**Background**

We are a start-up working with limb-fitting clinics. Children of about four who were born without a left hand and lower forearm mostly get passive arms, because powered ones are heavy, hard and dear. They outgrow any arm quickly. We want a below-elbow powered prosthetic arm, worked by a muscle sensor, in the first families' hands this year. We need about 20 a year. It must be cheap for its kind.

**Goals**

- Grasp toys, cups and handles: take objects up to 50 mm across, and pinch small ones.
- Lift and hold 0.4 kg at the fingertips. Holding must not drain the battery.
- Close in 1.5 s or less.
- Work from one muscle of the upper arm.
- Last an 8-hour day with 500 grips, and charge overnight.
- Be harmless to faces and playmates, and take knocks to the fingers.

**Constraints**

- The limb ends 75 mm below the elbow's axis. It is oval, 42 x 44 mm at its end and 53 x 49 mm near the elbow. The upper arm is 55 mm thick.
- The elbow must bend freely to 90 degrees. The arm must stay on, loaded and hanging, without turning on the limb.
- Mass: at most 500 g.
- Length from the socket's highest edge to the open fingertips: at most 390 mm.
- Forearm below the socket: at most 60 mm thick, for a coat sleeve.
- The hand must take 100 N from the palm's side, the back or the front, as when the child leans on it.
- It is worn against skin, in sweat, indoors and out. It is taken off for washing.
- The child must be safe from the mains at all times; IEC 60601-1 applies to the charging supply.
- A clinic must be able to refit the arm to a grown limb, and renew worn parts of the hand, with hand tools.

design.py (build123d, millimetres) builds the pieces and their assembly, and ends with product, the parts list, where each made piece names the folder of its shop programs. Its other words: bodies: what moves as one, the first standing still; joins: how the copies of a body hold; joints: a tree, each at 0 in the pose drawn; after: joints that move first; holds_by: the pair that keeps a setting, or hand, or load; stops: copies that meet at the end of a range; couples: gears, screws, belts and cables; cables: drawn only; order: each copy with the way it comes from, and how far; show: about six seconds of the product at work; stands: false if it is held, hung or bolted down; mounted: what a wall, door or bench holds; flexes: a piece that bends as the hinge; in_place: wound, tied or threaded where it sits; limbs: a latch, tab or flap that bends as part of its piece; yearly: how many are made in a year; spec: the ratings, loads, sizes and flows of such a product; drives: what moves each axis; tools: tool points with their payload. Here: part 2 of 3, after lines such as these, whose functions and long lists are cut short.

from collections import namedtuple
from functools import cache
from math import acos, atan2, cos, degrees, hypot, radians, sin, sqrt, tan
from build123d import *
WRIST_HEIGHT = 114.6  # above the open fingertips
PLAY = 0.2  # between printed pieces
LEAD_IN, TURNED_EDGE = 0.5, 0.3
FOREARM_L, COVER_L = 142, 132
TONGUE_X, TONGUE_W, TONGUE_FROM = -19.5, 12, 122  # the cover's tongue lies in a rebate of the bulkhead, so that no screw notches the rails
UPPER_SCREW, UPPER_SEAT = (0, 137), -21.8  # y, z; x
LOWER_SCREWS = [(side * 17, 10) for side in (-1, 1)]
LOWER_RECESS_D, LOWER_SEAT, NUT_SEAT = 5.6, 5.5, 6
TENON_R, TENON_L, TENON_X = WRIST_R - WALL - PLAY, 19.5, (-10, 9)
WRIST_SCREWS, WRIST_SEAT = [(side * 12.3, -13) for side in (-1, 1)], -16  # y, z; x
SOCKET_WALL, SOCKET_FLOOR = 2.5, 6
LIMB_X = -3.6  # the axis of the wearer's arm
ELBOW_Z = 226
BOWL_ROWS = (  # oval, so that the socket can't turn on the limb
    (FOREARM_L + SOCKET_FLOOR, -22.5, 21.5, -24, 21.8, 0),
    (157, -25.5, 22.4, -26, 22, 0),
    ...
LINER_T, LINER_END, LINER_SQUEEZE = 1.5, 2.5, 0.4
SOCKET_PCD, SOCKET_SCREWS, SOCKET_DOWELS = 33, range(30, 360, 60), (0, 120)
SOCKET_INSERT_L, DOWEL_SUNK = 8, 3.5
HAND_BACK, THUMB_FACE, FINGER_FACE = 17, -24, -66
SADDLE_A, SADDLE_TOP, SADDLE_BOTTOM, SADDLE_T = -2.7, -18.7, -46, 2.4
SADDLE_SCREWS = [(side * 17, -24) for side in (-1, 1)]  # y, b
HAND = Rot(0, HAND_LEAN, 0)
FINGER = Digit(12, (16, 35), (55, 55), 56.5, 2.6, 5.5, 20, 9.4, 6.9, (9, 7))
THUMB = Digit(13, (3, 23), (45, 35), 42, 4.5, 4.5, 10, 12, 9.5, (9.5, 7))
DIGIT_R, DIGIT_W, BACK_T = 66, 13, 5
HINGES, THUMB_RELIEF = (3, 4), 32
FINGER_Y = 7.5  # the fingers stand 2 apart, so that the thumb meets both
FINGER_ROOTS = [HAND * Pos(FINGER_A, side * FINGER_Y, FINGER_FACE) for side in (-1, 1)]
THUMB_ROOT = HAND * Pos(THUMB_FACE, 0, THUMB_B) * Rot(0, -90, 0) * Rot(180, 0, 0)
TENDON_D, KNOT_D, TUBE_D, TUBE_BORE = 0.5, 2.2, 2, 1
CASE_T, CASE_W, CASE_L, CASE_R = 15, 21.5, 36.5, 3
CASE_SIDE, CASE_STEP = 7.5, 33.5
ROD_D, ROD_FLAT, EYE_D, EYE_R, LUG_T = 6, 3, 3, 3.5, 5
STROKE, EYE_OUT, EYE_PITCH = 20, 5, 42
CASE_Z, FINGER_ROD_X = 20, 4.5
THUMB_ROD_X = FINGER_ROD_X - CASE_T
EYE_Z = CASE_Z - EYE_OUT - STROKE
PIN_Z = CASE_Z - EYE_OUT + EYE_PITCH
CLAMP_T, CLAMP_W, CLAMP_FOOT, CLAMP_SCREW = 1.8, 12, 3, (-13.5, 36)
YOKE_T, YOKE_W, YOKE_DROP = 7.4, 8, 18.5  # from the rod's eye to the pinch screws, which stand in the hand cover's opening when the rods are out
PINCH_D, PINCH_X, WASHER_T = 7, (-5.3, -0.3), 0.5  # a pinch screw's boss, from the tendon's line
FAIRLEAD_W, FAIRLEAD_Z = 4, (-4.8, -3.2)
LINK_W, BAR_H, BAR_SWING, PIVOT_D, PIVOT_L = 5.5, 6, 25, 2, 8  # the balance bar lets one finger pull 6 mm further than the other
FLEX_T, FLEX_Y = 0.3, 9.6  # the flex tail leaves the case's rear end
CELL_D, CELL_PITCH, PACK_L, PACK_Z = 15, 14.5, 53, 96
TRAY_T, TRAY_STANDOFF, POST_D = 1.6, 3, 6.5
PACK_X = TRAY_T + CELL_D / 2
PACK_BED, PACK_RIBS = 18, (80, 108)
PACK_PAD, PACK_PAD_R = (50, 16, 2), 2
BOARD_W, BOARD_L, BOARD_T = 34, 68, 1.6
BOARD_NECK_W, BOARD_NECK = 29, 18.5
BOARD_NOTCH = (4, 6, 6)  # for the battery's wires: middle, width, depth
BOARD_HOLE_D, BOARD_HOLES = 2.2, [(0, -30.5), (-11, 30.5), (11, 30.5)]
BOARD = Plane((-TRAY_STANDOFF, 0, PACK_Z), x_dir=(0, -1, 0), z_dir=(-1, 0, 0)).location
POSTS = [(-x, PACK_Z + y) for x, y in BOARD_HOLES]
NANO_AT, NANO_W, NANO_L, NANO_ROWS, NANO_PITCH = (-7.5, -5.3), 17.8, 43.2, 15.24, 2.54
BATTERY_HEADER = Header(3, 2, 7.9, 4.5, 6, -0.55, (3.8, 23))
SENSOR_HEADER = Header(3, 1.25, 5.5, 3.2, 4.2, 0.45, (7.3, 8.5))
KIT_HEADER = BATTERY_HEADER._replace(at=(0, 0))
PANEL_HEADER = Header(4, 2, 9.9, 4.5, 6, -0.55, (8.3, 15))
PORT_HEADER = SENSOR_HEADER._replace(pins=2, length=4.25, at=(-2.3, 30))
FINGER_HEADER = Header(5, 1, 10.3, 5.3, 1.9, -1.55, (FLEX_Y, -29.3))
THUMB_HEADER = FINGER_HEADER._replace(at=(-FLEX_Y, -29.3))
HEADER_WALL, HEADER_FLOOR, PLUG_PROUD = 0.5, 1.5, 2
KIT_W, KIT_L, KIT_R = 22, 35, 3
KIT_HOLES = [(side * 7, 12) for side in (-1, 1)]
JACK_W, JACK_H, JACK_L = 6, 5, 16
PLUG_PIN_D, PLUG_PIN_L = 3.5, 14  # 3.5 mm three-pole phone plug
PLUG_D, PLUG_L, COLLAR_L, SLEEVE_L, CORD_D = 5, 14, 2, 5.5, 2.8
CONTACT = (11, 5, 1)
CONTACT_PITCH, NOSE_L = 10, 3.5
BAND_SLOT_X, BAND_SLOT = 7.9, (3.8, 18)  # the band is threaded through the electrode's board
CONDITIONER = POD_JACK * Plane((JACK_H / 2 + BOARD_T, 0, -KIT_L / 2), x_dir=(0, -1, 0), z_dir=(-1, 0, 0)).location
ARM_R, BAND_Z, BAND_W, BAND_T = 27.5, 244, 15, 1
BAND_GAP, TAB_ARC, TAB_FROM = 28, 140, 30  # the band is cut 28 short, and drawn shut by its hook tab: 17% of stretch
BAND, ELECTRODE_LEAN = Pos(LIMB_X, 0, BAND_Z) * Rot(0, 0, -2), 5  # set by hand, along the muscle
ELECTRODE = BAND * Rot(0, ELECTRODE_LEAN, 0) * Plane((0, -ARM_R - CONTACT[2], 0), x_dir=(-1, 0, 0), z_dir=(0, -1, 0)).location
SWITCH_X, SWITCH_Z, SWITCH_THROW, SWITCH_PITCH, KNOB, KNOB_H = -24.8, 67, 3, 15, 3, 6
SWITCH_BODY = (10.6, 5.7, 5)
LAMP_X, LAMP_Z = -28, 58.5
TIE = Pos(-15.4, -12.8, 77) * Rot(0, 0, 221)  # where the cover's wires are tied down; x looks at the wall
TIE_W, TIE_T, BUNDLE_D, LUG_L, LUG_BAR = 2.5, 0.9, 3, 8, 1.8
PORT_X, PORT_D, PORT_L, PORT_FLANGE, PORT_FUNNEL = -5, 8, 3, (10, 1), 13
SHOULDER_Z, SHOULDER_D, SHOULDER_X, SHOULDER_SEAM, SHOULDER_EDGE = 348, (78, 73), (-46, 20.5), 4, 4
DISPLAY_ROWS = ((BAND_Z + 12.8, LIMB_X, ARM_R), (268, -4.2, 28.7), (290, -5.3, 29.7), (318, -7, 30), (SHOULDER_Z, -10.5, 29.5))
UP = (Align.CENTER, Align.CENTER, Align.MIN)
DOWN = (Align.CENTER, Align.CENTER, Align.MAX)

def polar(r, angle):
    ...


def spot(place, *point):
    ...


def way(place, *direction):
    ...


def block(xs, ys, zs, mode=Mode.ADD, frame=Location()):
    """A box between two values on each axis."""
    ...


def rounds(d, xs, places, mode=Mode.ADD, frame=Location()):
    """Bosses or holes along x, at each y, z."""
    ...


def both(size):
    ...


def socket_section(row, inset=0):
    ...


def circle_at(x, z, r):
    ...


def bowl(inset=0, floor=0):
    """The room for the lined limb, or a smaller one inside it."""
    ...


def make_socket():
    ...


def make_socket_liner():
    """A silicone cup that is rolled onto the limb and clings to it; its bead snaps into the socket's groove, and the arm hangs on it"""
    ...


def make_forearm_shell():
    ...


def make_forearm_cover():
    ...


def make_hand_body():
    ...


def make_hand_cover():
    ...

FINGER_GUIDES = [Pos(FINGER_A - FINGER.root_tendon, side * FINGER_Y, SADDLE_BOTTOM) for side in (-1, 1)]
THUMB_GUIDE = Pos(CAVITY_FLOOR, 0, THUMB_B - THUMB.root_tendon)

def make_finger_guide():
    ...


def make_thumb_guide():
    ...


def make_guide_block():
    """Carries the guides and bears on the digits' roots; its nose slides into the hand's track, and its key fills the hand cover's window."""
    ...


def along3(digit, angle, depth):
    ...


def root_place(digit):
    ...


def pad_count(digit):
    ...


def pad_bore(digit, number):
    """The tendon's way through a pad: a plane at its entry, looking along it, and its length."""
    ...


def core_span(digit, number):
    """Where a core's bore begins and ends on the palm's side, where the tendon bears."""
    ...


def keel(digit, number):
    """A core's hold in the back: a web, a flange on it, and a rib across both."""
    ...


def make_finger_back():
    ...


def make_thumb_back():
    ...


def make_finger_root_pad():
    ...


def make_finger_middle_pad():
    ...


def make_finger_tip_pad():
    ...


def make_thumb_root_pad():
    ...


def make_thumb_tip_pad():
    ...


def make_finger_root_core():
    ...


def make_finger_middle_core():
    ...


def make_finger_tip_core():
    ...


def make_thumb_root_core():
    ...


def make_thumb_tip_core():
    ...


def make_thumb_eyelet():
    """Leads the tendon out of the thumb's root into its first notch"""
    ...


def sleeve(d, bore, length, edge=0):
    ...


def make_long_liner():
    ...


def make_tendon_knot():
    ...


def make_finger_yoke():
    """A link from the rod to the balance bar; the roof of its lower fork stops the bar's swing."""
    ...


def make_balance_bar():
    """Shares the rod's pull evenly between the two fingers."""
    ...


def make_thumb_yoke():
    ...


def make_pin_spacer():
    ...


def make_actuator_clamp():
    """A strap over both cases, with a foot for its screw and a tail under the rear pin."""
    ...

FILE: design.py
def make_actuator_case():
    with BuildPart() as case:
        with BuildSketch():
            with Locations((0, -CASE_SIDE)):
                RectangleRounded(CASE_T, CASE_W, CASE_R, align=(Align.CENTER, Align.MIN))
        extrude(amount=CASE_L)
        block(both(CASE_T), (-CASE_SIDE, 5.5), (CASE_STEP, CASE_L), Mode.SUBTRACT)
        block(both(LUG_T), both(2 * EYE_R), (CASE_STEP, EYE_PITCH - EYE_OUT))
        rounds(2 * EYE_R, both(LUG_T), [(0, EYE_PITCH - EYE_OUT)])
        rounds(EYE_D + 0.1, both(LUG_T), [(0, EYE_PITCH - EYE_OUT)], Mode.SUBTRACT)
        Cylinder(ROD_D / 2 + 0.05, CASE_STEP - 2, align=UP, mode=Mode.SUBTRACT)
    return case.part


def make_actuator_rod():
    with BuildPart() as rod:
        with Locations((0, 0, -EYE_R)):
            Cylinder(ROD_D / 2, EYE_R + EYE_OUT + CASE_STEP - 2, align=UP)
        for side in (-1, 1):
            block((side * ROD_FLAT / 2, side * ROD_D), both(ROD_D), (-EYE_R, YOKE_W / 2 + LEAD_IN), Mode.SUBTRACT)
        rounds(EYE_D + 0.1, both(ROD_D), [(0, 0)], Mode.SUBTRACT)
    return rod.part


# ---------------------------------------------------------------- supply and control

def board_outline():
    """Corners of the main board and of its tray."""
    w, neck, end = BOARD_W / 2, BOARD_NECK_W / 2, BOARD_L / 2
    middle, width, depth = BOARD_NOTCH
    right = [(w, -end), (w, BOARD_NECK - (w - neck)), (neck, BOARD_NECK), (neck, end)]
    notch = [(middle + width / 2, end), (middle + width / 2, end - depth), (middle - width / 2, end - depth), (middle - width / 2, end)]
    return right + notch + [(-x, y) for x, y in reversed(right)]


def board_face():
    with BuildSketch(mode=Mode.PRIVATE) as face:
        Polygon(*board_outline(), align=None)
        fillet(face.vertices(), 1)
    return face.sketch


def make_main_board():
    outline = board_face()
    with BuildPart() as board:
        extrude(outline, BOARD_T)
        with Locations(*BOARD_HOLES):
            Hole(BOARD_HOLE_D / 2)
    return board.part


def make_board_tray():
    """Holds the battery down, and keeps the board's pins off it."""
    outline = board_face()
    with BuildPart() as tray:
        extrude(outline, TRAY_T)
        with Locations(*BOARD_HOLES):
            Cylinder(2.5, TRAY_T + TRAY_STANDOFF, align=UP)
            Hole(1.2)
    return tray.part


def make_battery_pad():
    with BuildPart() as pad:
        with BuildSketch():
            RectangleRounded(*PACK_PAD[:2], PACK_PAD_R)
        extrude(amount=PACK_PAD[2])
    return pad.part


def make_battery():
    with BuildPart() as pack:
        with BuildSketch():
            SlotCenterToCenter(CELL_PITCH, CELL_D, rotation=90)
        extrude(amount=PACK_L / 2, both=True)
        fillet(pack.edges().filter_by(Axis.Z, reverse=True), 1)
    return pack.part


def make_nano():
    """Arduino Nano on its pin strips; on the board its USB socket looks at the bulkhead, with 11 mm free for an angled mini-B plug."""
    with BuildPart() as nano:
        for x in both(NANO_ROWS):
            block((x - 1.2, x + 1.2), both(15 * NANO_PITCH), (0, 2.5))
        block(both(NANO_W), both(NANO_L), (2.5, 4.1))
        block(both(7.6), (-NANO_L / 2 - 1, -NANO_L / 2 + 8), (4.1, 8))
        with Locations(Pos(0, -2, 4.1) * Rot(0, 0, 45)):
            Box(7, 7, 1, align=UP)
        block(both(6), (6, 9.5), (4.1, 6))
        with Locations((0, 0, 4.1)):
            with GridLocations(NANO_ROWS, NANO_PITCH, 2, 15):
                Box(0.64, 0.64, 1.2, align=UP)
    return nano.part


def header_core(kind, grow, z0, z1, mode):
    """The plug's section, with its key."""
    length, width = kind.length - 2 * HEADER_WALL + grow, kind.width - 2 * HEADER_WALL + grow
    block(both(length), (kind.offset - width / 2, kind.offset + width / 2), (z0, z1), mode)
    block(both(1 + grow), (kind.offset, kind.offset + kind.width / 2), (z0, z1), mode)


def make_header(kind):
    with BuildPart() as header:
        block(both(kind.length), (kind.offset - kind.width / 2, kind.offset + kind.width / 2), (0, kind.height))
        header_core(kind, 0, HEADER_FLOOR, kind.height, Mode.SUBTRACT)
    return header.part


def make_wire_plug(kind):
    with BuildPart() as plug:
        header_core(kind, 0.02, HEADER_FLOOR, kind.height + PLUG_PROUD, Mode.ADD)
    return plug.part


def make_flex_header(kind):
    """A flip-lock socket, with its mouth toward -y."""
    mouth = kind.offset - kind.width / 2
    with BuildPart() as header:
        block(both(kind.length), (mouth, mouth + kind.width), (0, kind.height))
        block(both((kind.pins + 1) * kind.pitch + PLAY), (mouth, kind.offset), (kind.height / 2 - FLEX_T, kind.height / 2 + FLEX_T), Mode.SUBTRACT)
    return header.part


def make_charge_socket():
    """Flat and sealed: a contact in the middle and a ring round it, on which the charging lead's magnet holds its spring pins."""
    flange_d, flange_t = PORT_FLANGE
    with BuildPart() as port:
        Cylinder(PORT_D / 2, PORT_L, align=UP)
        Cylinder(flange_d / 2, flange_t, align=DOWN)
        with BuildSketch(Plane.XY.offset(PORT_L)):
            Circle(2)
            Circle(1.2, mode=Mode.SUBTRACT)
        extrude(amount=-PLAY, mode=Mode.SUBTRACT)
        with GridLocations(3, 1, 2, 1):
            Cylinder(0.5, flange_t + 3, align=DOWN)
    return port.part


def make_cable_tie():
    length = BUNDLE_D + LUG_BAR
    with BuildPart() as tie:
        with BuildSketch():
            with Locations((LUG_BAR / 2, 0)):
                RectangleRounded(length + 2 * TIE_T, BUNDLE_D + 2 * TIE_T, TIE_T)
                Rectangle(length, BUNDLE_D, mode=Mode.SUBTRACT)
        extrude(amount=TIE_W / 2, both=True)
        block((-BUNDLE_D / 2 - 3, -BUNDLE_D / 2), both(4), both(4))
    return tie.part


def make_switch_body():
    length, width, height = SWITCH_BODY
    with BuildPart() as switch:
        Box(SWITCH_PITCH + 4.5, width, 0.5, align=DOWN)
        Box(length, width, height, align=DOWN)
        with Locations((0, 0, -height)):
            with GridLocations(3, 1, 3, 1):
                Box(0.6, 1.6, 2.5, align=DOWN)
        with GridLocations(SWITCH_PITCH, 1, 2, 1):
            Hole(1.1)
        Box(KNOB + SWITCH_THROW, KNOB + 0.1, 3, align=DOWN, mode=Mode.SUBTRACT)
    return switch.part


def make_switch_knob():
    with BuildPart() as knob:
        block(both(KNOB), both(KNOB), (-2.95, KNOB_H))
    return knob.part


def make_lamp():
    with BuildPart() as lamp:
        Cylinder(1.5, 5.2, align=UP)
        fillet(lamp.edges().sort_by(Axis.Z)[-1], 1.4)
        Cylinder(1.9, 1, align=UP)
        with GridLocations(2.5, 1, 2, 1):
            Box(0.5, 0.5, 4, align=DOWN)
    return lamp.part


# ---------------------------------------------------------------- muscle sensor

JACK_MOUTH = Plane((0, KIT_L / 2, BOARD_T + JACK_H / 2), x_dir=(1, 0, 0), z_dir=(0, 1, 0)).location


def kit_board(setback=0):
    with BuildPart(mode=Mode.PRIVATE) as board:
        with BuildSketch():
            RectangleRounded(KIT_W, KIT_L, KIT_R)
        extrude(amount=BOARD_T)
        block(both(JACK_W), (KIT_L / 2 - JACK_L - setback, KIT_L / 2 - setback), (BOARD_T, BOARD_T + JACK_H))
        with Locations(JACK_MOUTH * Pos(0, 0, -setback)):
            Cylinder(PLUG_PIN_D / 2, PLUG_PIN_L + 0.5, align=DOWN, mode=Mode.SUBTRACT)
    return board.part


def make_electrode_board():
    blank = kit_board(NOSE_L)
    with BuildPart() as board:
        add(blank)
        with BuildSketch():
            with GridLocations(2 * BAND_SLOT_X, 1, 2, 1):
                RectangleRounded(*BAND_SLOT, 0.8)
        extrude(amount=BOARD_T, mode=Mode.SUBTRACT)
        with Locations((0, -11.5, BOARD_T)):
            Box(5, 4, 1.2, align=UP)
        with Locations((0, -16, BOARD_T)):
            Box(9, 2, 0.7, align=UP)
        with Locations(*[(x, y, BOARD_T) for x in (-8, -5.5, 5.5, 8) for y in (11, 14)], *[(x, -12, BOARD_T) for x in (-5, 5)]):
            Box(1.2, 2, 0.7, align=UP)
    return board.part


def make_electrode_contact():
    with BuildPart() as contact:
        with BuildSketch():
            RectangleRounded(*CONTACT[:2], 1)
        extrude(amount=-CONTACT[2])
    return contact.part


def make_jack_nose():
    return sleeve(JACK_H - PLAY, PLUG_PIN_D, NOSE_L, 0.3)


def make_conditioning_board():
    blank = kit_board()
    with BuildPart() as board:
        add(blank)
        with Locations(*KIT_HOLES):
            Hole(1.1)
        with Locations((0, -4.5, BOARD_T)):
            Box(9, 4, 1.5, align=UP)
    return board.part


def make_cord_plug():
    with BuildPart() as plug:
        Cylinder(PLUG_PIN_D / 2, PLUG_PIN_L, align=DOWN)
        chamfer(plug.edges().sort_by(Axis.Z)[0], 1)
        Cylinder(PLUG_D / 2 - 0.3, COLLAR_L, align=UP)
        with Locations((0, 0, COLLAR_L)):
            Cylinder(PLUG_D / 2, PLUG_L, align=UP)
    return plug.part


def make_plug_sleeve():
    with BuildPart() as relief:
        Cone(PLUG_D / 2, PLUG_D / 2 - 0.3, SLEEVE_L, align=UP)
        Cylinder(CORD_D / 2, SLEEVE_L, align=UP, mode=Mode.SUBTRACT)
    return relief.part


BAND_R = ARM_R - 0.2 + BAND_T / 2  # of its middle; elastic: it presses
BAND_CREST = BAND_R + CONTACT[2] + BOARD_T + JACK_H + 0.1  # where it lies on the electrode's jack
BAND_BEND_R = 2


def band_path():
    """The band's middle line, from behind round the arm, up through the electrode's slots and over its jack."""
    slot = (BAND_SLOT_X + BAND_T, -BAND_R - 0.1)
    leaves = degrees(atan2(slot[1], slot[0]) + acos(BAND_R / hypot(*slot)))
    arc = 90 - leaves - degrees(BAND_GAP / 2 / BAND_R)
    side = [polar(BAND_R, leaves), slot, (JACK_W / 2 + 0.4, -BAND_CREST)]
    with BuildLine(mode=Mode.PRIVATE) as path:
        CenterArc((0, 0), BAND_R, leaves, arc)
        FilletPolyline(*side, *[(-x, y) for x, y in reversed(side)], radius=BAND_BEND_R)
        CenterArc((0, 0), BAND_R, 180 - leaves, -arc)
    return Wire(path.line.edges())


def make_armband():
    """Plush elastic webbing; drawn before the hook tab has pulled its ends together"""
    path = band_path()
    with BuildPart() as band:
        with BuildSketch(Plane(path @ 0, x_dir=(0, 0, 1), z_dir=path % 0)):
            Rectangle(BAND_W, BAND_T)
        sweep(path=path)
    return band.part


def make_hook_tab():
    """Sewn onto one end of the band; it hooks anywhere on the other"""
    with BuildPart() as tab:
        with BuildSketch(Plane.XZ):
            with Locations((BAND_R + BAND_T, 0)):
                Rectangle(BAND_T, BAND_W)
        revolve(axis=Axis.Z, revolution_arc=TAB_ARC)
    return tab.part


def make_display_arm():
    """The mannequin's shoulder and upper arm, on which the prosthesis is worn; inside the socket it has the shape of the child's limb.
    It is short and doesn't bend: a child wears the band 45 higher, on the biceps, where the electrode's plug is clear of the elbow's crease."""
    inset = LINER_T - LINER_SQUEEZE
    stump = bowl(inset, LINER_END)
    (x0, x1), (d0, d1) = SHOULDER_X, SHOULDER_D
    with BuildPart() as arm:
        add(stump)
        loft([socket_section(BOWL_ROWS[-1], inset), circle_at(LIMB_X, ELBOW_Z, ARM_R - 1.2), circle_at(LIMB_X, BAND_Z - BAND_W / 2, ARM_R)], ruled=True)
        with Locations((LIMB_X, 0, BAND_Z - BAND_W / 2)):
            Cylinder(ARM_R, DISPLAY_ROWS[0][0] - BAND_Z + BAND_W / 2, align=UP)
        loft([circle_at(x, z, r) for z, x, r in DISPLAY_ROWS])
        with BuildSketch(Plane.XY.offset(SHOULDER_Z)):
            Polygon((x0, 0), (x1, 0), (x1, d1 / 2 - SHOULDER_EDGE), (x1 - SHOULDER_EDGE, d1 / 2), (x0, d0 / 2), align=None)
        revolve(axis=Axis((0, 0, SHOULDER_Z), (1, 0, 0)))
        with BuildSketch(Plane(Pos(0, 0, SHOULDER_Z) * Rot(-30, 0, 0))):
            with Locations((SHOULDER_SEAM, d1 / 2)):
                Rectangle(0.6, 4, align=(Align.CENTER, Align.MIN))
        revolve(axis=Axis((0, 0, SHOULDER_Z), (1, 0, 0)), revolution_arc=240, mode=Mode.SUBTRACT)
    return arm.part


# ---------------------------------------------------------------- standard parts

def make_screw(d, length, head_d, head_h, key, crown=0.25):
    with BuildPart() as screw:
        Cylinder(head_d / 2, head_h, align=UP)
        fillet(screw.edges().sort_by(Axis.Z)[-1], crown)
        Cylinder(d / 2, length, align=DOWN)
        with BuildSketch(Plane.XY.offset(head_h)):
            if key:
                RegularPolygon(key / 2, 6, major_radius=False)
            else:
                Rectangle(d, d / 4)
                Rectangle(d / 4, d)
        extrude(amount=-0.55 * head_h, mode=Mode.SUBTRACT)
    return screw.part


def make_countersunk_screw(d, length, key):
    head_d = 2.24 * d  # ISO 10642
    with BuildPart() as screw:
        Cone(d / 2, head_d / 2, (head_d - d) / 2, align=DOWN)
        Cylinder(d / 2, length, align=DOWN)
        with BuildSketch():
            RegularPolygon(key / 2, 6, major_radius=False)
        extrude(amount=-0.4 * d, mode=Mode.SUBTRACT)
    return screw.part


def make_nut(d, flats, height, collar=0):
    with BuildPart() as nut:
        with BuildSketch():
            RegularPolygon(flats / 2, 6, major_radius=False)
        extrude(amount=height)
        if collar:
            Cylinder(flats / 2 - 0.15, collar, align=UP)
        Hole(d / 2)
    return nut.part


def make_insert(d, length):
    with BuildPart() as insert:
        Cylinder((d + 1) / 2, length, align=DOWN)
        Hole(d / 2)
    return insert.part


def make_dowel(d, length):
    with BuildPart() as dowel:
        Cylinder(d / 2, length, align=UP)
        chamfer(dowel.edges().filter_by(GeomType.CIRCLE), 0.3)
    return dowel.part


# ---------------------------------------------------------------- where the pieces stand

ARM = Pos(0, 0, WRIST_HEIGHT)
FROM_COVER, FROM_BACK = Rot(0, -90, 0), Rot(0, 90, 0)  # the side on which a screw's head lies
FINGER_PLACES = [ARM * place * root_place(FINGER).inverse() for place in FINGER_ROOTS]
THUMB_PLACE = ARM * THUMB_ROOT * root_place(THUMB).inverse()
DIGITS = [(FINGER, FINGER_PLACES[0]), (FINGER, FINGER_PLACES[1]), (THUMB, THUMB_PLACE)]
PADS = [(digit, place, number) for digit, place in DIGITS for number in range(pad_count(digit))]
TIPS = (2, 5, 7)
EYES = [ARM * Pos(x, 0, EYE_Z) for x in (FINGER_ROD_X, THUMB_ROD_X)]
PIVOT = EYES[0] * Pos(0, 0, -YOKE_DROP)
PINCHES = [*(PIVOT * Pos(0, y, 0) for y in both(2 * FINGER_Y)), EYES[1] * Pos(0, 0, -YOKE_DROP)]
PINCH_FACES = [place * Pos(PINCH_X[1], 0, 0) * FROM_BACK for place in PINCHES]
BOARD_TOP = ARM * BOARD * Pos(0, 0, BOARD_T)
KIT_OUTPUT = ARM * CONDITIONER * Pos(0, KIT_HEADER.height - KIT_L / 2, BOARD_T + KIT_HEADER.width / 2 - KIT_HEADER.offset) * Rot(90, 0, 0)
SWITCH = ARM * Plane((SWITCH_X, 0, SWITCH_Z), x_dir=(0, -1, 0), z_dir=(-1, 0, 0)).location
SWITCH_SCREWS = [SWITCH * Pos(x, 0, 0) * Rot(180, 0, 0) for x in both(SWITCH_PITCH)]
KIT_SCREWS = [ARM * CONDITIONER * Pos(x, y, 0) * Rot(180, 0, 0) for x, y in KIT_HOLES]
CORD_PLUGS = [ARM * CONDITIONER * JACK_MOUTH, ARM * ELECTRODE * JACK_MOUTH]
SOCKET_FIXINGS = [ARM * Pos(*polar(SOCKET_PCD / 2, angle), FOREARM_L) for angle in SOCKET_SCREWS]


def on_board(kind):
    return BOARD_TOP * Pos(*kind.at)


def in_bore(digit, place, number, end):
    """The entry (0) or the end (1) of a core's bore."""
    return place * pad_bore(digit, number)[0].offset(core_span(digit, number)[end]).location


def in_root(digit, place):
    return place * root_place(digit) * Pos(-digit.root_tendon, 0, 0)


if __name__ == "__main__":
    insert_m2, insert_m3, screw_m2 = make_insert(2, 3), make_insert(3, 4), make_screw(2, 4, 4, 1.6, 0, 0.8)
    pinch_screw, pinch_washer, socket_screw = make_screw(2.5, 5, 4.5, 2.5, 2), sleeve(6, 2.7, WASHER_T), make_countersunk_screw(4, 14, 2.5)
    assembly = Compound(children=[
        ARM * make_forearm_shell(),  # Forearm shell-1
        ARM * make_forearm_cover(),  # Forearm cover-1
        ARM * make_socket(),  # Socket-1
        ARM * make_socket_liner(),  # Socket liner-1
        ARM * make_hand_body(),  # Hand body-1
        ARM * HAND * make_hand_cover(),  # Hand cover-1
        ARM * HAND * make_guide_block(),  # Guide block-1
        *[ARM * HAND * place * make_finger_guide() for place in FINGER_GUIDES],  # Finger guide
        ARM * HAND * THUMB_GUIDE * make_thumb_guide(),  # Thumb guide-1
        *[place * make_finger_back() for place in FINGER_PLACES],  # Finger back
        *[place * make_finger_root_pad() for place in FINGER_PLACES],  # Finger root pad
        *[place * make_finger_middle_pad() for place in FINGER_PLACES],  # Finger middle pad
        *[place * make_finger_tip_pad() for place in FINGER_PLACES],  # Finger tip pad
        THUMB_PLACE * make_thumb_back(),  # Thumb back-1
        THUMB_PLACE * make_thumb_root_pad(),  # Thumb root pad-1
        THUMB_PLACE * make_thumb_tip_pad(),  # Thumb tip pad-1
        *[place * make_finger_root_core() for place in FINGER_PLACES],  # Finger root core
        *[place * make_finger_middle_core() for place in FINGER_PLACES],  # Finger middle core
        *[place * make_finger_tip_core() for place in FINGER_PLACES],  # Finger tip core
        THUMB_PLACE * make_thumb_root_core(),  # Thumb root core-1
        THUMB_PLACE * make_thumb_tip_core(),  # Thumb tip core-1
        in_root(THUMB, THUMB_PLACE) * make_thumb_eyelet(),  # Thumb eyelet-1
        *[in_root(FINGER, place) * make_long_liner() for place in FINGER_PLACES],  # Long liner
        *[in_bore(*PADS[tip], 1) * make_tendon_knot() for tip in TIPS],  # Tendon knot
        *[eye * Pos(0, 0, CASE_Z - EYE_Z) * make_actuator_case() for eye in EYES],  # Actuator case
        *[eye * make_actuator_rod() for eye in EYES],  # Actuator rod
        EYES[0] * make_finger_yoke(),  # Finger yoke-1
        EYES[1] * make_thumb_yoke(),  # Thumb yoke-1
        *[eye * Pos(-YOKE_T / 2, 0, 0) * FROM_COVER * make_screw(3, 12, 5.7, 1.65, 2, 1.2) for eye in EYES],  # Yoke bolt
        *[eye * Pos(YOKE_T / 2, 0, 0) * FROM_BACK * make_nut(3, 5.5, 2.4, 4) for eye in EYES],  # Yoke nut
        PIVOT * make_balance_bar(),  # Balance bar-1
        PIVOT * Pos(-PIVOT_L / 2, 0, 0) * FROM_BACK * make_dowel(PIVOT_D, PIVOT_L),  # Balance pin-1
        *[place * make_insert(2.5, 4) for place in PINCH_FACES],  # Pinch insert
        *[place * pinch_washer for place in PINCH_FACES],  # Pinch washer
        *[place * Pos(0, 0, WASHER_T) * pinch_screw for place in PINCH_FACES],  # Pinch screw
        *[ARM * Pos(TENON_X[0], y, z) * FROM_COVER * make_insert(3, 6) for y, z in WRIST_SCREWS],  # Wrist insert
        *[ARM * Pos(WRIST_SEAT, y, z) * FROM_COVER * make_screw(3, 12, 5.7, 1.65, 2, 1.2) for y, z in WRIST_SCREWS],  # Wrist screw
        ARM * Pos(THUMB_ROD_X + LUG_T / 2, 0, PIN_Z) * FROM_BACK * make_pin_spacer(),  # Pin spacer-1
        ARM * make_actuator_clamp(),  # Actuator clamp-1
        ARM * Pos(THUMB_ROD_X - CASE_T / 2, 0, PIN_Z) * FROM_COVER * make_screw(3, 30, 5.5, 3, 2.5),  # Rear pin-1
        ARM * Pos(-CLAMP_FOOT, *CLAMP_SCREW) * FROM_COVER * make_screw(3, 8, 5.5, 3, 2.5),  # Clamp screw-1
        ARM * Pos(FINGER_ROD_X + LUG_T / 2, 0, PIN_Z) * FROM_COVER * insert_m3,  # Insert M3-1
        ARM * Pos(0, *CLAMP_SCREW) * FROM_COVER * insert_m3,  # Insert M3-2
        *[place * make_insert(4, SOCKET_INSERT_L) for place in SOCKET_FIXINGS],  # Socket insert
        *[ARM * HAND * Pos(HAND_BACK - SADDLE_T, y, b) * FROM_BACK * insert_m3 for y, b in SADDLE_SCREWS],  # Insert M3
        *[place * Pos(0, 0, SOCKET_FLOOR) * socket_screw for place in SOCKET_FIXINGS],  # Socket screw
        *[ARM * HAND * Pos(HAND_BACK, y, b) * FROM_BACK * make_countersunk_screw(3, 8, 2) for y, b in SADDLE_SCREWS],  # Countersunk screw
        *[ARM * Pos(*polar(SOCKET_PCD / 2, angle), FOREARM_L - DOWEL_SUNK) * make_dowel(3, 6) for angle in SOCKET_DOWELS],  # Socket dowel
        ARM * Pos(UPPER_SEAT, *UPPER_SCREW) * FROM_COVER * make_screw(3, 6, 5.7, 1.65, 2, 1.2),  # Upper cover screw-1
        ARM * Pos(TONGUE_X, *UPPER_SCREW) * FROM_COVER * insert_m3,  # Cover insert-1
        *[ARM * Pos(LOWER_SEAT, y, z) * FROM_BACK * make_screw(2.5, 14, 4.5, 2.5, 2) for y, z in LOWER_SCREWS],  # Lower cover screw
        *[ARM * Pos(-NUT_SEAT, y, z) * FROM_COVER * make_nut(2.5, 5, 2) for y, z in LOWER_SCREWS],  # Cover nut
        ARM * Pos(PACK_BED, 0, PACK_Z) * FROM_COVER * make_battery_pad(),  # Battery pad-1
        ARM * Pos(PACK_X, 0, PACK_Z) * make_battery(),  # Battery-1
        ARM * BOARD * Pos(0, 0, -TRAY_T - TRAY_STANDOFF) * make_board_tray(),  # Board tray-1
        ARM * BOARD * make_main_board(),  # Main board-1
        *[BOARD_TOP * Pos(x, y, 0) * make_screw(2, 10, 4, 1.6, 0, 0.8) for x, y in BOARD_HOLES],  # Board screw
        *[ARM * Pos(TRAY_T, y, z) * FROM_COVER * insert_m2 for y, z in POSTS],  # Insert M2
        BOARD_TOP * Pos(*NANO_AT) * Rot(0, 0, 180) * make_nano(),  # Controller-1
        on_board(BATTERY_HEADER) * make_header(BATTERY_HEADER),  # Power header-1
        on_board(BATTERY_HEADER) * make_wire_plug(BATTERY_HEADER),  # Power plug-1
        *[on_board(kind) * make_flex_header(kind) for kind in (FINGER_HEADER, THUMB_HEADER)],  # Actuator header
        on_board(PANEL_HEADER) * make_header(PANEL_HEADER),  # Panel header-1
        on_board(PANEL_HEADER) * make_wire_plug(PANEL_HEADER),  # Panel plug-1
        on_board(SENSOR_HEADER) * make_header(SENSOR_HEADER),  # Sensor header-1
        on_board(SENSOR_HEADER) * make_wire_plug(SENSOR_HEADER),  # Sensor plug-1
        KIT_OUTPUT * make_header(KIT_HEADER),  # Kit header-1
        KIT_OUTPUT * make_wire_plug(KIT_HEADER),  # Kit plug-1
        on_board(PORT_HEADER) * make_header(PORT_HEADER),  # Port header-1
        on_board(PORT_HEADER) * make_wire_plug(PORT_HEADER),  # Port plug-1
        ARM * Pos(PORT_X, 0, FOREARM_L) * Rot(0, 0, 90) * make_charge_socket(),  # Charge socket-1
        ARM * TIE * make_cable_tie(),  # Cable tie-1
        SWITCH * make_switch_body(),  # Switch-1
        SWITCH * Pos(-SWITCH_THROW / 2, 0, 0) * make_switch_knob(),  # Switch knob-1
        *[place * Pos(0, 0, 0.5) * screw_m2 for place in SWITCH_SCREWS],  # Screw M2x4
        *[place * insert_m2 for place in SWITCH_SCREWS],  # Insert M2
        ARM * Pos(LAMP_X + 1, 0, LAMP_Z) * FROM_COVER * make_lamp(),  # Lamp-1
        ARM * CONDITIONER * make_conditioning_board(),  # Conditioning board-1
        *[place * make_screw(2, 5, 4, 1.6, 0, 0.8) for place in KIT_SCREWS],  # Screw M2x5
        *[place * Pos(0, 0, -BOARD_T) * insert_m2 for place in KIT_SCREWS],  # Insert M2
        ARM * ELECTRODE * make_electrode_board(),  # Electrode board-1
        *[ARM * ELECTRODE * Pos(0, row * CONTACT_PITCH, 0) * make_electrode_contact() for row in (-1, 0, 1)],  # Electrode contact
        CORD_PLUGS[1] * Pos(0, 0, -NOSE_L) * make_jack_nose(),  # Electrode jack-1
        *[place * make_cord_plug() for place in CORD_PLUGS],  # Cord plug
        *[place * Pos(0, 0, COLLAR_L + PLUG_L) * make_plug_sleeve() for place in CORD_PLUGS],  # Plug sleeve
        ARM * BAND * make_armband(),  # Armband-1
        ARM * BAND * Rot(0, 0, TAB_FROM) * make_hook_tab(),  # Hook tab-1
        ARM * make_display_arm(),  # Display arm-1
    ])


# ---------------------------------------------------------------- cables

def wire(d, finish, *corners):
    """A lead along corners in the arm's frame, bent at three diameters."""
    points = [spot(ARM, *corner) for corner in corners]
    legs = [(b - a).normalized() for a, b in zip(points, points[1:])]
    through = [["arm", points[0], legs[0]]]
    for corner, before, after in zip(points[1:], legs, legs[1:]):
        run = 3.1 * d * tan(radians(before.get_angle(after)) / 2)
        through += [["arm", corner - before * run, before], ["arm", corner + after * run, after]]
    return {"d": d, "finish": finish, "through": through + [["arm", points[-1], legs[-1]]]}


def contact(kind, pin):
    """Where a wire leaves its plug on the main board."""
    return tuple(spot(BOARD, kind.at[0] + (pin - (kind.pins + 1) / 2) * kind.pitch, kind.at[1] + kind.offset, BOARD_T + kind.height + PLUG_PROUD))


def into(kind, pin, rise=4):
    x, y, z = contact(kind, pin)
    return (x - rise, y, z), (x, y, z)


def flex_tail(rod_x, kind, *corners):
    """From an actuator's rear end into its socket on the main board."""
    x, y, z = spot(BOARD, kind.at[0], kind.at[1] + kind.offset, BOARD_T + kind.height / 2)
    return wire(FLEX_T, "#b8742a plastic", (rod_x, FLEX_Y, CASE_Z + CASE_L), *corners, (x, y, PIN_Z + 2), (x, y, z))

def panel_wire(pin, colour, *corners):
    """From the pod's face through the tie, and in a slack loop to the panel plug: the cover lifts 80 mm, and lies beside the arm while it is plugged in."""
    tie_x, tie_y, tie_z = spot(TIE, *polar(0.95, 90 * pin), 0)
    x, shift = tie_x - 1.6, tie_y - TIE.position.Y
    loop = ((x, tie_y, 86), (x, tie_y, 99), (x, shift - 5, 99), (x, shift - 5, 78), (x, shift + 3, 78), (x, shift + 3, 104))
    return wire(1, colour, *corners, (tie_x, tie_y, tie_z - 5), (tie_x, tie_y, tie_z + 4), *loop, *into(PANEL_HEADER, pin, 4.6))


def sensor_wire(pin, colour):
    """From the conditioning board to the main board, with as much slack."""
    start, below = (tuple(spot(ARM.inverse() * KIT_OUTPUT, (pin - 2) * KIT_HEADER.pitch, KIT_HEADER.offset, KIT_HEADER.height + PLUG_PROUD + run)) for run in (0, 4))
    x = -13.4 - 0.9 * pin
    loop = ((x, 6, below[2]), (x, 6, 92), (x, 11, 97), (x, 14, 88), (x, 14, 72), (x, 8.5, 72), (x, 8.5, 101))
    return wire(0.8, colour, start, below, *loop, *into(SENSOR_HEADER, pin, -x - 10.8))


def port_wire(pin, colour):
    """From the charge port through the bulkhead to its plug."""
    x, y, z = contact(PORT_HEADER, pin)
    lug_y, under = 3 * (1.5 - pin), COVER_L - 0.5
    return wire(0.8, colour, (PORT_X, lug_y, FOREARM_L - PORT_FLANGE[1] - 2.5), (PORT_X, lug_y, under), (x - 3, y, under), (x - 3, y, z), (x, y, z))


def tendon(pinch, rod, guide, path, digit, place, bodies):
    """From its pinch screw through fairlead, guide, root and cores to the tip."""
    through = [[rod, spot(pinch, 0, 0, z), Vector(0, 0, -1)] for z in (FAIRLEAD_Z[1] + LEAD_IN, FAIRLEAD_Z[0])]
    through += [["arm", spot(guide, *(path @ (step / 6))), -way(guide, *(path % (step / 6)))] for step in range(6, -1, -1)]
    face = in_root(digit, place)
    through.append(["arm", face.position, way(face, 0, 0, -1)])
    for number, body in enumerate(bodies):
        for end in (0, 1) if number < len(bodies) - 1 else (0,):
            at = in_bore(digit, place, number, end)
            through.append([body, at.position, way(at, 0, 0, 1)])
    return {"d": TENDON_D, "finish": "white plastic", "through": through}


def cord():
    """The braided electrode cable: down from the electrode, up behind the arm, where its slack lies, and down to the pod."""
    loop = ((-10.5, -35, 198.5), (-15, -35.5, 192), (-24, -32, 183.5), (-35.5, -20, 179), (-41.5, -15, 187), (-44.5, -12, 207), (-44.5, -11, 225),
            (-39.5, -7, 237), (-35.3, 4, 243), (-26.5, 22.5, 242), (-5, 32, 238), (12.5, 27.5, 238), (18.5, 23, 248), (10, 28, 257), (-8, 30.5, 258),
            (-26, 21.5, 257), (-36, 9, 254), (-44, 5, 245), (-49.5, 5, 227), (-52, 5, 207), (-48, 5, 186), (-40, 4, 168), (-33, 2, 153))
    pod, electrode = (spot(plug, 0, 0, COLLAR_L + PLUG_L + SLEEVE_L) for plug in CORD_PLUGS)
    points = [electrode, *(spot(ARM, *point) for point in loop), pod]
    ways = [way(CORD_PLUGS[1], 0, 0, 1), *((b - a).normalized() for a, b in zip(points, points[2:])), way(CORD_PLUGS[0], 0, 0, -1)]
    return {"d": CORD_D, "finish": "#a9a6a6 fabric", "through": [["arm", point, direction] for point, direction in zip(points, ways)]}


RED, BLACK, BLUE = "red rubber", "black rubber", "blue rubber"
PACK_END, LUGS_X, LEGS_X = PACK_Z + PACK_L / 2, SWITCH_X + SWITCH_BODY[2] + 2, LAMP_X + 4.7

# ---------------------------------------------------------------- the product

WHITE, MINT, SOFT, DARK, NYLON = "#e2e1dd plastic", "#3fb39c rubber", "#9fb8ae rubber", "#23262b plastic", "#b9c4be plastic"
ACTUATOR = "micro linear actuator PQ12-63-6-P, 20 mm stroke, 63:1, 6 V 0.55 A, 45 N, with potentiometer"
SLIDE_SWITCH, ELECTRODE_KIT, CORD = "slide switch SPDT 30 V 2 A", "dry EMG electrode 22 x 35", "electrode cable 500 mm with 3.5 mm plugs"
FINGERS = ("front finger", "rear finger")
PAD_NAMES = [f"Finger {part} pad-{n}" for n in (1, 2) for part in ("root", "middle", "tip")] + ["Thumb root pad-1", "Thumb tip pad-1"]
BACK_NAMES = ["Finger back-1", "Finger back-2", "Thumb back-1"]
CORE_NAMES = [name.replace("pad", "core") for name in PAD_NAMES]
ROOT_LINERS = ["Long liner-1", "Long liner-2", "Thumb eyelet-1"]
DIGIT_PADS = [(0, 1, 2), (3, 4, 5), (6, 7)]
DIGIT_JOINTS = [("front finger middle", "front finger tip"), ("rear finger middle", "rear finger tip"), ("thumb root", "thumb tip")]
CLOSING = [(0, 1, 0), (0, 1, 0), (0, -1, 0)]
PULLS = ["finger pull", "finger pull", "thumb pull"]
PINCH = {"finger pull": 16, "thumb pull": 18}  # the three tips meet
PALM, BACK, TOP, BELOW, FRONT = (-1, 0, 0), (1, 0, 0), (0, 0, 1), (0, 0, -1), (0, -1, 0)


def copies(name, *numbers):
    return [f"{name}-{n}" for n in numbers]


def made(folder, material, finish):
    return {"folder": folder, "material": material, "finish": finish}


def bought(name, finish, grams, **more):
    return {"bought": name, "finish": finish, "grams": grams, **more}


def put(names, direction, travel):
    return {"put": [names] if isinstance(names, str) else names, "from": direction, "travel": travel}


def hinge_at(n, notch):
    digit, place = DIGITS[n]
    return spot(place, *along3(digit, digit.notches[notch], HINGES[notch] / 2))


def digit_steps(n):
    digit, place = DIGITS[n]
    steps = []
    for pad in DIGIT_PADS[n]:
        outward = way(place, *keel(digit, PADS[pad][2]).center().normalized())
        steps += [{"group": f"pad {pad + 1}", "steps": [{"put": [PAD_NAMES[pad]]}, put(CORE_NAMES[pad], outward, 20)]}, put(f"@pad {pad + 1}", -outward, 20)]
    return [{"put": [BACK_NAMES[n]]}, *steps, put(ROOT_LINERS[n], way(in_root(digit, place), *TOP), 25),
            put(f"Tendon knot-{n + 1}", way(in_bore(*PADS[DIGIT_PADS[n][-1]], 1), 0, 0, 1), 25)]


def pinch_steps(*numbers):
    return [put(copies(name, *numbers), BACK, 10) for name in ("Pinch insert", "Pinch washer", "Pinch screw")]


def drive_steps(n, yoke_name):
    return [{"put": [f"Actuator case-{n}", f"Actuator rod-{n}"]}, put(yoke_name, BELOW, 15), put(f"Yoke bolt-{n}", PALM, 20), put(f"Yoke nut-{n}", BACK, 10)]


def pinch_parts(*numbers):
    return [name for piece in ("Pinch insert", "Pinch washer", "Pinch screw") for name in copies(piece, *numbers)]


HEADERS = ["Power header-1", "Panel header-1", "Sensor header-1", "Port header-1", "Actuator header-1", "Actuator header-2"]
PLUGS = ["Power plug-1", "Panel plug-1", "Sensor plug-1", "Port plug-1"]
SIX = range(1, 7)

product = {
    "name": "Child's below-elbow myoelectric arm with soft digits",
    "yearly": 20,
    "pieces": {
        "Forearm shell": made("forearm_shell", "ABS", WHITE),
        "Forearm cover": made("forearm_cover", "ABS", WHITE),
        "Socket": made("socket", "ABS", WHITE),
        "Socket liner": made("socket_liner", "silicone", "white rubber"),  # 20 Shore A, for skin
        "Hand body": made("hand_body", "ABS", WHITE),
        "Hand cover": made("hand_cover", "ABS", WHITE),
        "Guide block": made("guide_block", "PA12", DARK),
        "Finger back": made("finger_back", "silicone", MINT),  # 60 Shore A
        "Finger root pad": made("finger_root_pad", "silicone", SOFT),  # 30 Shore A, like all pads
        "Finger middle pad": made("finger_middle_pad", "silicone", SOFT),
        "Finger tip pad": made("finger_tip_pad", "silicone", SOFT),
        "Thumb back": made("thumb_back", "silicone", MINT),
        "Thumb root pad": made("thumb_root_pad", "silicone", SOFT),
        "Thumb tip pad": made("thumb_tip_pad", "silicone", SOFT),
        "Finger root core": made("finger_root_core", "PA12", NYLON),
        "Finger middle core": made("finger_middle_core", "PA12", NYLON),
        "Finger tip core": made("finger_tip_core", "PA12", NYLON),
        "Thumb root core": made("thumb_root_core", "PA12", NYLON),
        "Thumb tip core": made("thumb_tip_core", "PA12", NYLON),
        "Thumb eyelet": made("thumb_eyelet", "PA12", NYLON),
        "Long liner": made("long_liner", "PTFE", "white plastic"),
        "Balance bar": made("balance_bar", "PA12", DARK),
        "Finger yoke": made("finger_yoke", "PA12", DARK),
        "Thumb yoke": made("thumb_yoke", "PA12", DARK),
        "Pin spacer": made("pin_spacer", "aluminium 6061-T6", "aluminium"),
        "Actuator clamp": made("actuator_clamp", "ABS", WHITE),
        "Battery pad": made("battery_pad", "foam", "dark grey foam"),
        "Board tray": made("board_tray", "ABS", WHITE),
        "Main board": made("main_board", "FR4", "green plastic"),
        "Armband": made("armband", "fabric", "black fabric"),
        "Hook tab": bought("hook tape 15 wide, 70 long", "black fabric", 0.4, material="fabric", flexible=True),
        "Finger guide": bought("PTFE hose 2 x 1, 19 long", "white plastic", 0.1, material="PTFE", flexible=True),
        "Thumb guide": bought("PTFE hose 2 x 1, 17 long", "white plastic", 0.1, material="PTFE", flexible=True),
        "Tendon knot": bought("braided UHMWPE line 0.5 mm, 400 N", "white plastic", 0.01, material="HDPE"),
        "Balance pin": bought("coiled spring pin ISO 8750 2 x 8, stainless", "stainless steel", 0.15),
        "Actuator case": bought(ACTUATOR, "black plastic", 13),
        "Actuator rod": bought(ACTUATOR, "dark grey plastic", 2),
        "Battery": bought("lithium-ion pack 2S 14500, 7.4 V 900 mAh, with balancing protection board and 10k thermistor", "blue plastic", 45),
        "Controller": bought("Arduino Nano v3 module, 5 V", "#1b6f8f plastic", 7),
        "Power header": bought("JST PH header, 3 pins, 2 A", "white plastic", 0.3),
        "Power plug": bought("JST PH plug, 3 pins, 2 A", "white plastic", 0.2),
        "Sensor header": bought("Molex PicoBlade header, 3 pins, 1 A", "white plastic", 0.1),
        "Sensor plug": bought("Molex PicoBlade plug, 3 pins, 1 A", "white plastic", 0.1),
        "Kit header": bought("JST PH header, 3 pins", "white plastic", 0.3),
        "Kit plug": bought("JST PH plug, 3 pins", "white plastic", 0.2),
        "Panel header": bought("JST PH header, 4 pins, 2 A", "white plastic", 0.4),
        "Panel plug": bought("JST PH plug, 4 pins, 2 A", "white plastic", 0.3),
        "Port header": bought("Molex PicoBlade header, 2 pins, 1 A", "white plastic", 0.1),
        "Port plug": bought("Molex PicoBlade plug, 2 pins, 1 A", "white plastic", 0.1),
        "Actuator header": bought("Molex 200528 FFC connector, 5 ways at 1 mm, 1 A", "white plastic", 0.2),
        "Charge socket": bought("magnetic charging connector 8 mm, 2 poles, 12 V 1 A, sealed IP67", "steel", 1.2),
        "Cable tie": bought("cable tie 2.5 mm", "white plastic", 0.1, material="PA6", flexible=True),
        "Switch": bought(SLIDE_SWITCH, "steel", 1),
        "Switch knob": bought(SLIDE_SWITCH, "black plastic", 0.1),
        "Lamp": {"bought": "LED 3", "finish": "red plastic"},
        "Conditioning board": bought("EMG signal conditioning module 22 x 35, 5 V 20 mA", "black plastic", 5),
        "Electrode board": bought(ELECTRODE_KIT, "black plastic", 4),
        "Electrode contact": bought(ELECTRODE_KIT, "stainless steel", 0.6),
        "Electrode jack": bought(ELECTRODE_KIT, "brass", 0.3),
        "Cord plug": bought(CORD, "chrome", 2.5),
        "Plug sleeve": bought(CORD, "black rubber", 0.2),
        "Yoke bolt": {"bought": "ISO7380 M3x12"},
        "Yoke nut": {"bought": "ISO10511 M3"},
        "Rear pin": {"bought": "ISO4762 M3x30"},
        "Clamp screw": {"bought": "ISO4762 M3x8"},
        "Countersunk screw": {"bought": "ISO10642 M3x8"},
        "Socket screw": {"bought": "ISO10642 M4x14", "finish": "stainless steel"},
        "Wrist screw": {"bought": "ISO7380 M3x12", "finish": "stainless steel"},
        "Pinch screw": {"bought": "ISO4762 M2.5x5"},
        "Pinch washer": {"bought": "ISO7089 M2.5"},
        "Upper cover screw": {"bought": "ISO7380 M3x6", "finish": "stainless steel"},
        "Lower cover screw": {"bought": "ISO4762 M2.5x14", "finish": "stainless steel"},
        "Cover nut": {"bought": "ISO4032 M2.5"},
        "Board screw": {"bought": "ISO7045 M2x10"},
        "Screw M2x4": {"bought": "ISO7045 M2x4"},
        "Screw M2x5": {"bought": "ISO7045 M2x5"},
        "Insert M2": {"bought": "INSERT M2x3"},
        "Cover insert": {"bought": "INSERT M3x4"},
        "Pinch insert": {"bought": "INSERT M2.5x4"},
        "Wrist insert": {"bought": "INSERT M3x6"},
        "Insert M3": {"bought": "INSERT M3x4"},
        "Socket insert": {"bought": "INSERT M4x8"},
        "Socket dowel": {"bought": "ISO2338 3x6"},
        "Display arm": bought("display mannequin's left shoulder and upper arm", WHITE, 150, prop=True),  # its mass is an estimate
    },
    "bodies": {
        "arm": ["Forearm shell-1"],
        "finger rod": ["Actuator rod-1", "Finger yoke-1", "Yoke bolt-1", "Yoke nut-1", "Balance pin-1"],
        "balance bar": ["Balance bar-1", *pinch_parts(1, 2)],
        "thumb rod": ["Actuator rod-2", "Thumb yoke-1", "Yoke bolt-2", "Yoke nut-2", *pinch_parts(3)],
        **{DIGIT_JOINTS[n][0]: [BACK_NAMES[n], f"Tendon knot-{n + 1}", *(name for pad in DIGIT_PADS[n][-2:] for name in (PAD_NAMES[pad], CORE_NAMES[pad]))] for n in range(3)},
        "knob": ["Switch knob-1"],
    },
    "joins": [
        ["Socket liner-1", "Socket-1", "snap"],
        ["Balance pin-1", "Finger yoke-1", "press"],
        ["Battery pad-1", "Forearm shell-1", "glue"],
        ["Lamp-1", "Forearm cover-1", "glue"],
        ["Charge socket-1", "Forearm shell-1", "glue"],  # sealed all round its flange
        ["Cable tie-1", "Forearm cover-1", "tie"],
        *[[dowel, "Forearm shell-1", "glue"] for dowel in copies("Socket dowel", 1, 2)],
        # The inserts are knurled, and melted into their holes with a hot iron
        *[[name, "Forearm shell-1", "press"] for name in ["Cover insert-1"] + copies("Insert M3", 1, 2) + copies("Socket insert", *SIX) + copies("Insert M2", 1, 2, 3) + copies("Wrist insert", 1, 2)],
        *[[name, "Forearm cover-1", "press"] for name in copies("Insert M2", 4, 5, 6, 7)],
        *[[name, "Hand body-1", "press"] for name in copies("Insert M3", 3, 4)],
        *[[name, seat, "press"] for name, seat in zip(copies("Pinch insert", 1, 2, 3), ("Balance bar-1", "Balance bar-1", "Thumb yoke-1"))],
        *[[BACK_NAMES[n], names[pad], "overmould"] for n in range(3) for pad in DIGIT_PADS[n] for names in (PAD_NAMES, CORE_NAMES)],
        *[[pad, core, "overmould"] for pad, core in zip(PAD_NAMES, CORE_NAMES)],
        *[[BACK_NAMES[n], ROOT_LINERS[n], "overmould"] for n in range(3)],
        *[[f"Tendon knot-{n + 1}", PAD_NAMES[DIGIT_PADS[n][-1]], "press"] for n in range(3)],
        *[[name, "Hand body-1", "snap"] for name in BACK_NAMES],
        *[[name, "Main board-1", "solder"] for name in HEADERS + ["Controller-1"]],
        ["Kit header-1", "Conditioning board-1", "solder"],  # it comes fitted with the kit
        # The plugs pull out by hand; their headers' friction locks and the jacks' springs hold them
        *[[plug, header, "press"] for plug, header in (*zip(PLUGS, HEADERS), ("Kit plug-1", "Kit header-1"))],
        ["Cord plug-1", "Conditioning board-1", "press"],
        ["Cord plug-2", "Electrode board-1", "press"],
        ["Armband-1", "Electrode board-1", "linked"],  # threaded through both slots, and closed to a ring by its hook tab
        ["Hook tab-1", "Armband-1", "sew"],
    ],
    "joints": [
        {"name": "finger pull", "type": "slide", "on": "arm", "moves": "finger rod", "at": EYES[0].position, "axis": TOP, "range": [0, STROKE]},
        {"name": "thumb pull", "type": "slide", "on": "arm", "moves": "thumb rod", "at": EYES[1].position, "axis": TOP, "range": [0, STROKE]},
        {"name": "balance", "type": "hinge", "on": "finger rod", "moves": "balance bar", "at": PIVOT.position, "axis": BACK, "range": [-BAR_SWING, BAR_SWING], "after": {"finger pull": 5}, "holds_by": "load"},
        *[{"name": DIGIT_JOINTS[n][0], "type": "hinge", "on": "arm", "moves": DIGIT_JOINTS[n][0], "at": hinge_at(n, 0), "axis": CLOSING[n], "range": [0, DIGITS[n][0].bends[0]], "flexes": BACK_NAMES[n]} for n in range(3)],
        {"name": "power", "type": "slide", "on": "arm", "moves": "knob", "at": SWITCH.position, "axis": FRONT, "range": [0, SWITCH_THROW], "holds_by": ["Switch-1", "Switch knob-1"]},  # its own detent; off as drawn
    ],
    "stops": [{"joint": "balance", "at": end, "between": ["Balance bar-1", "Finger yoke-1"]} for end in (-BAR_SWING, BAR_SWING)],
    "limbs": [{"name": DIGIT_JOINTS[n][1], "of": BACK_NAMES[n], "box": [[0, -DIGIT_W, -DIGIT_R], [DIGIT_R + 1, DIGIT_W, 0]], "at": hinge_at(n, 1), "axis": CLOSING[n], "range": [0, DIGITS[n][0].bends[1]],
               "with": [PAD_NAMES[DIGIT_PADS[n][-1]], CORE_NAMES[DIGIT_PADS[n][-1]], f"Tendon knot-{n + 1}"]} for n in range(3)],
    # A finger's notches are shut after 14 mm of tendon, the thumb's after 10; the tips meet a little sooner, after 1 s. A full grip squeezes the flexures and stretches
    # the line by 1.5 more; the rest of the stroke is spare. Here the notches shut evenly over the whole stroke
    "couples": [{"follows": name, "drive": PULLS[n], "ratio": bend / STROKE, "cable": True} for n in range(3) for name, bend in zip(DIGIT_JOINTS[n], DIGITS[n][0].bends)],
    # The bridges' limit of 0.5 A keeps an actuator to 40 N. The controller stops each rod by its potentiometer, or when its current passes 0.4 A (30 N),
    # and then cuts the motor: the screw holds 25 N without current.
    "drives": [{"joint": name, "by": [f"Actuator case-{n}", f"Actuator rod-{n}"], "rated": 30, "peak": 40, "speed": 15} for n, name in ((1, "finger pull"), (2, "thumb pull"))],
    # 0.4 kg on the fingertips, half closed, asks most of the rod: (3.92 N x 32 mm + 22 N mm of flexures) / 8.4 mm = 18 N to hold, 24 N to lift through the guides.
    "tools": [{"on": "Finger tip pad-1", "at": in_bore(*PADS[2], 1).position, "payload_kg": 0.4}],
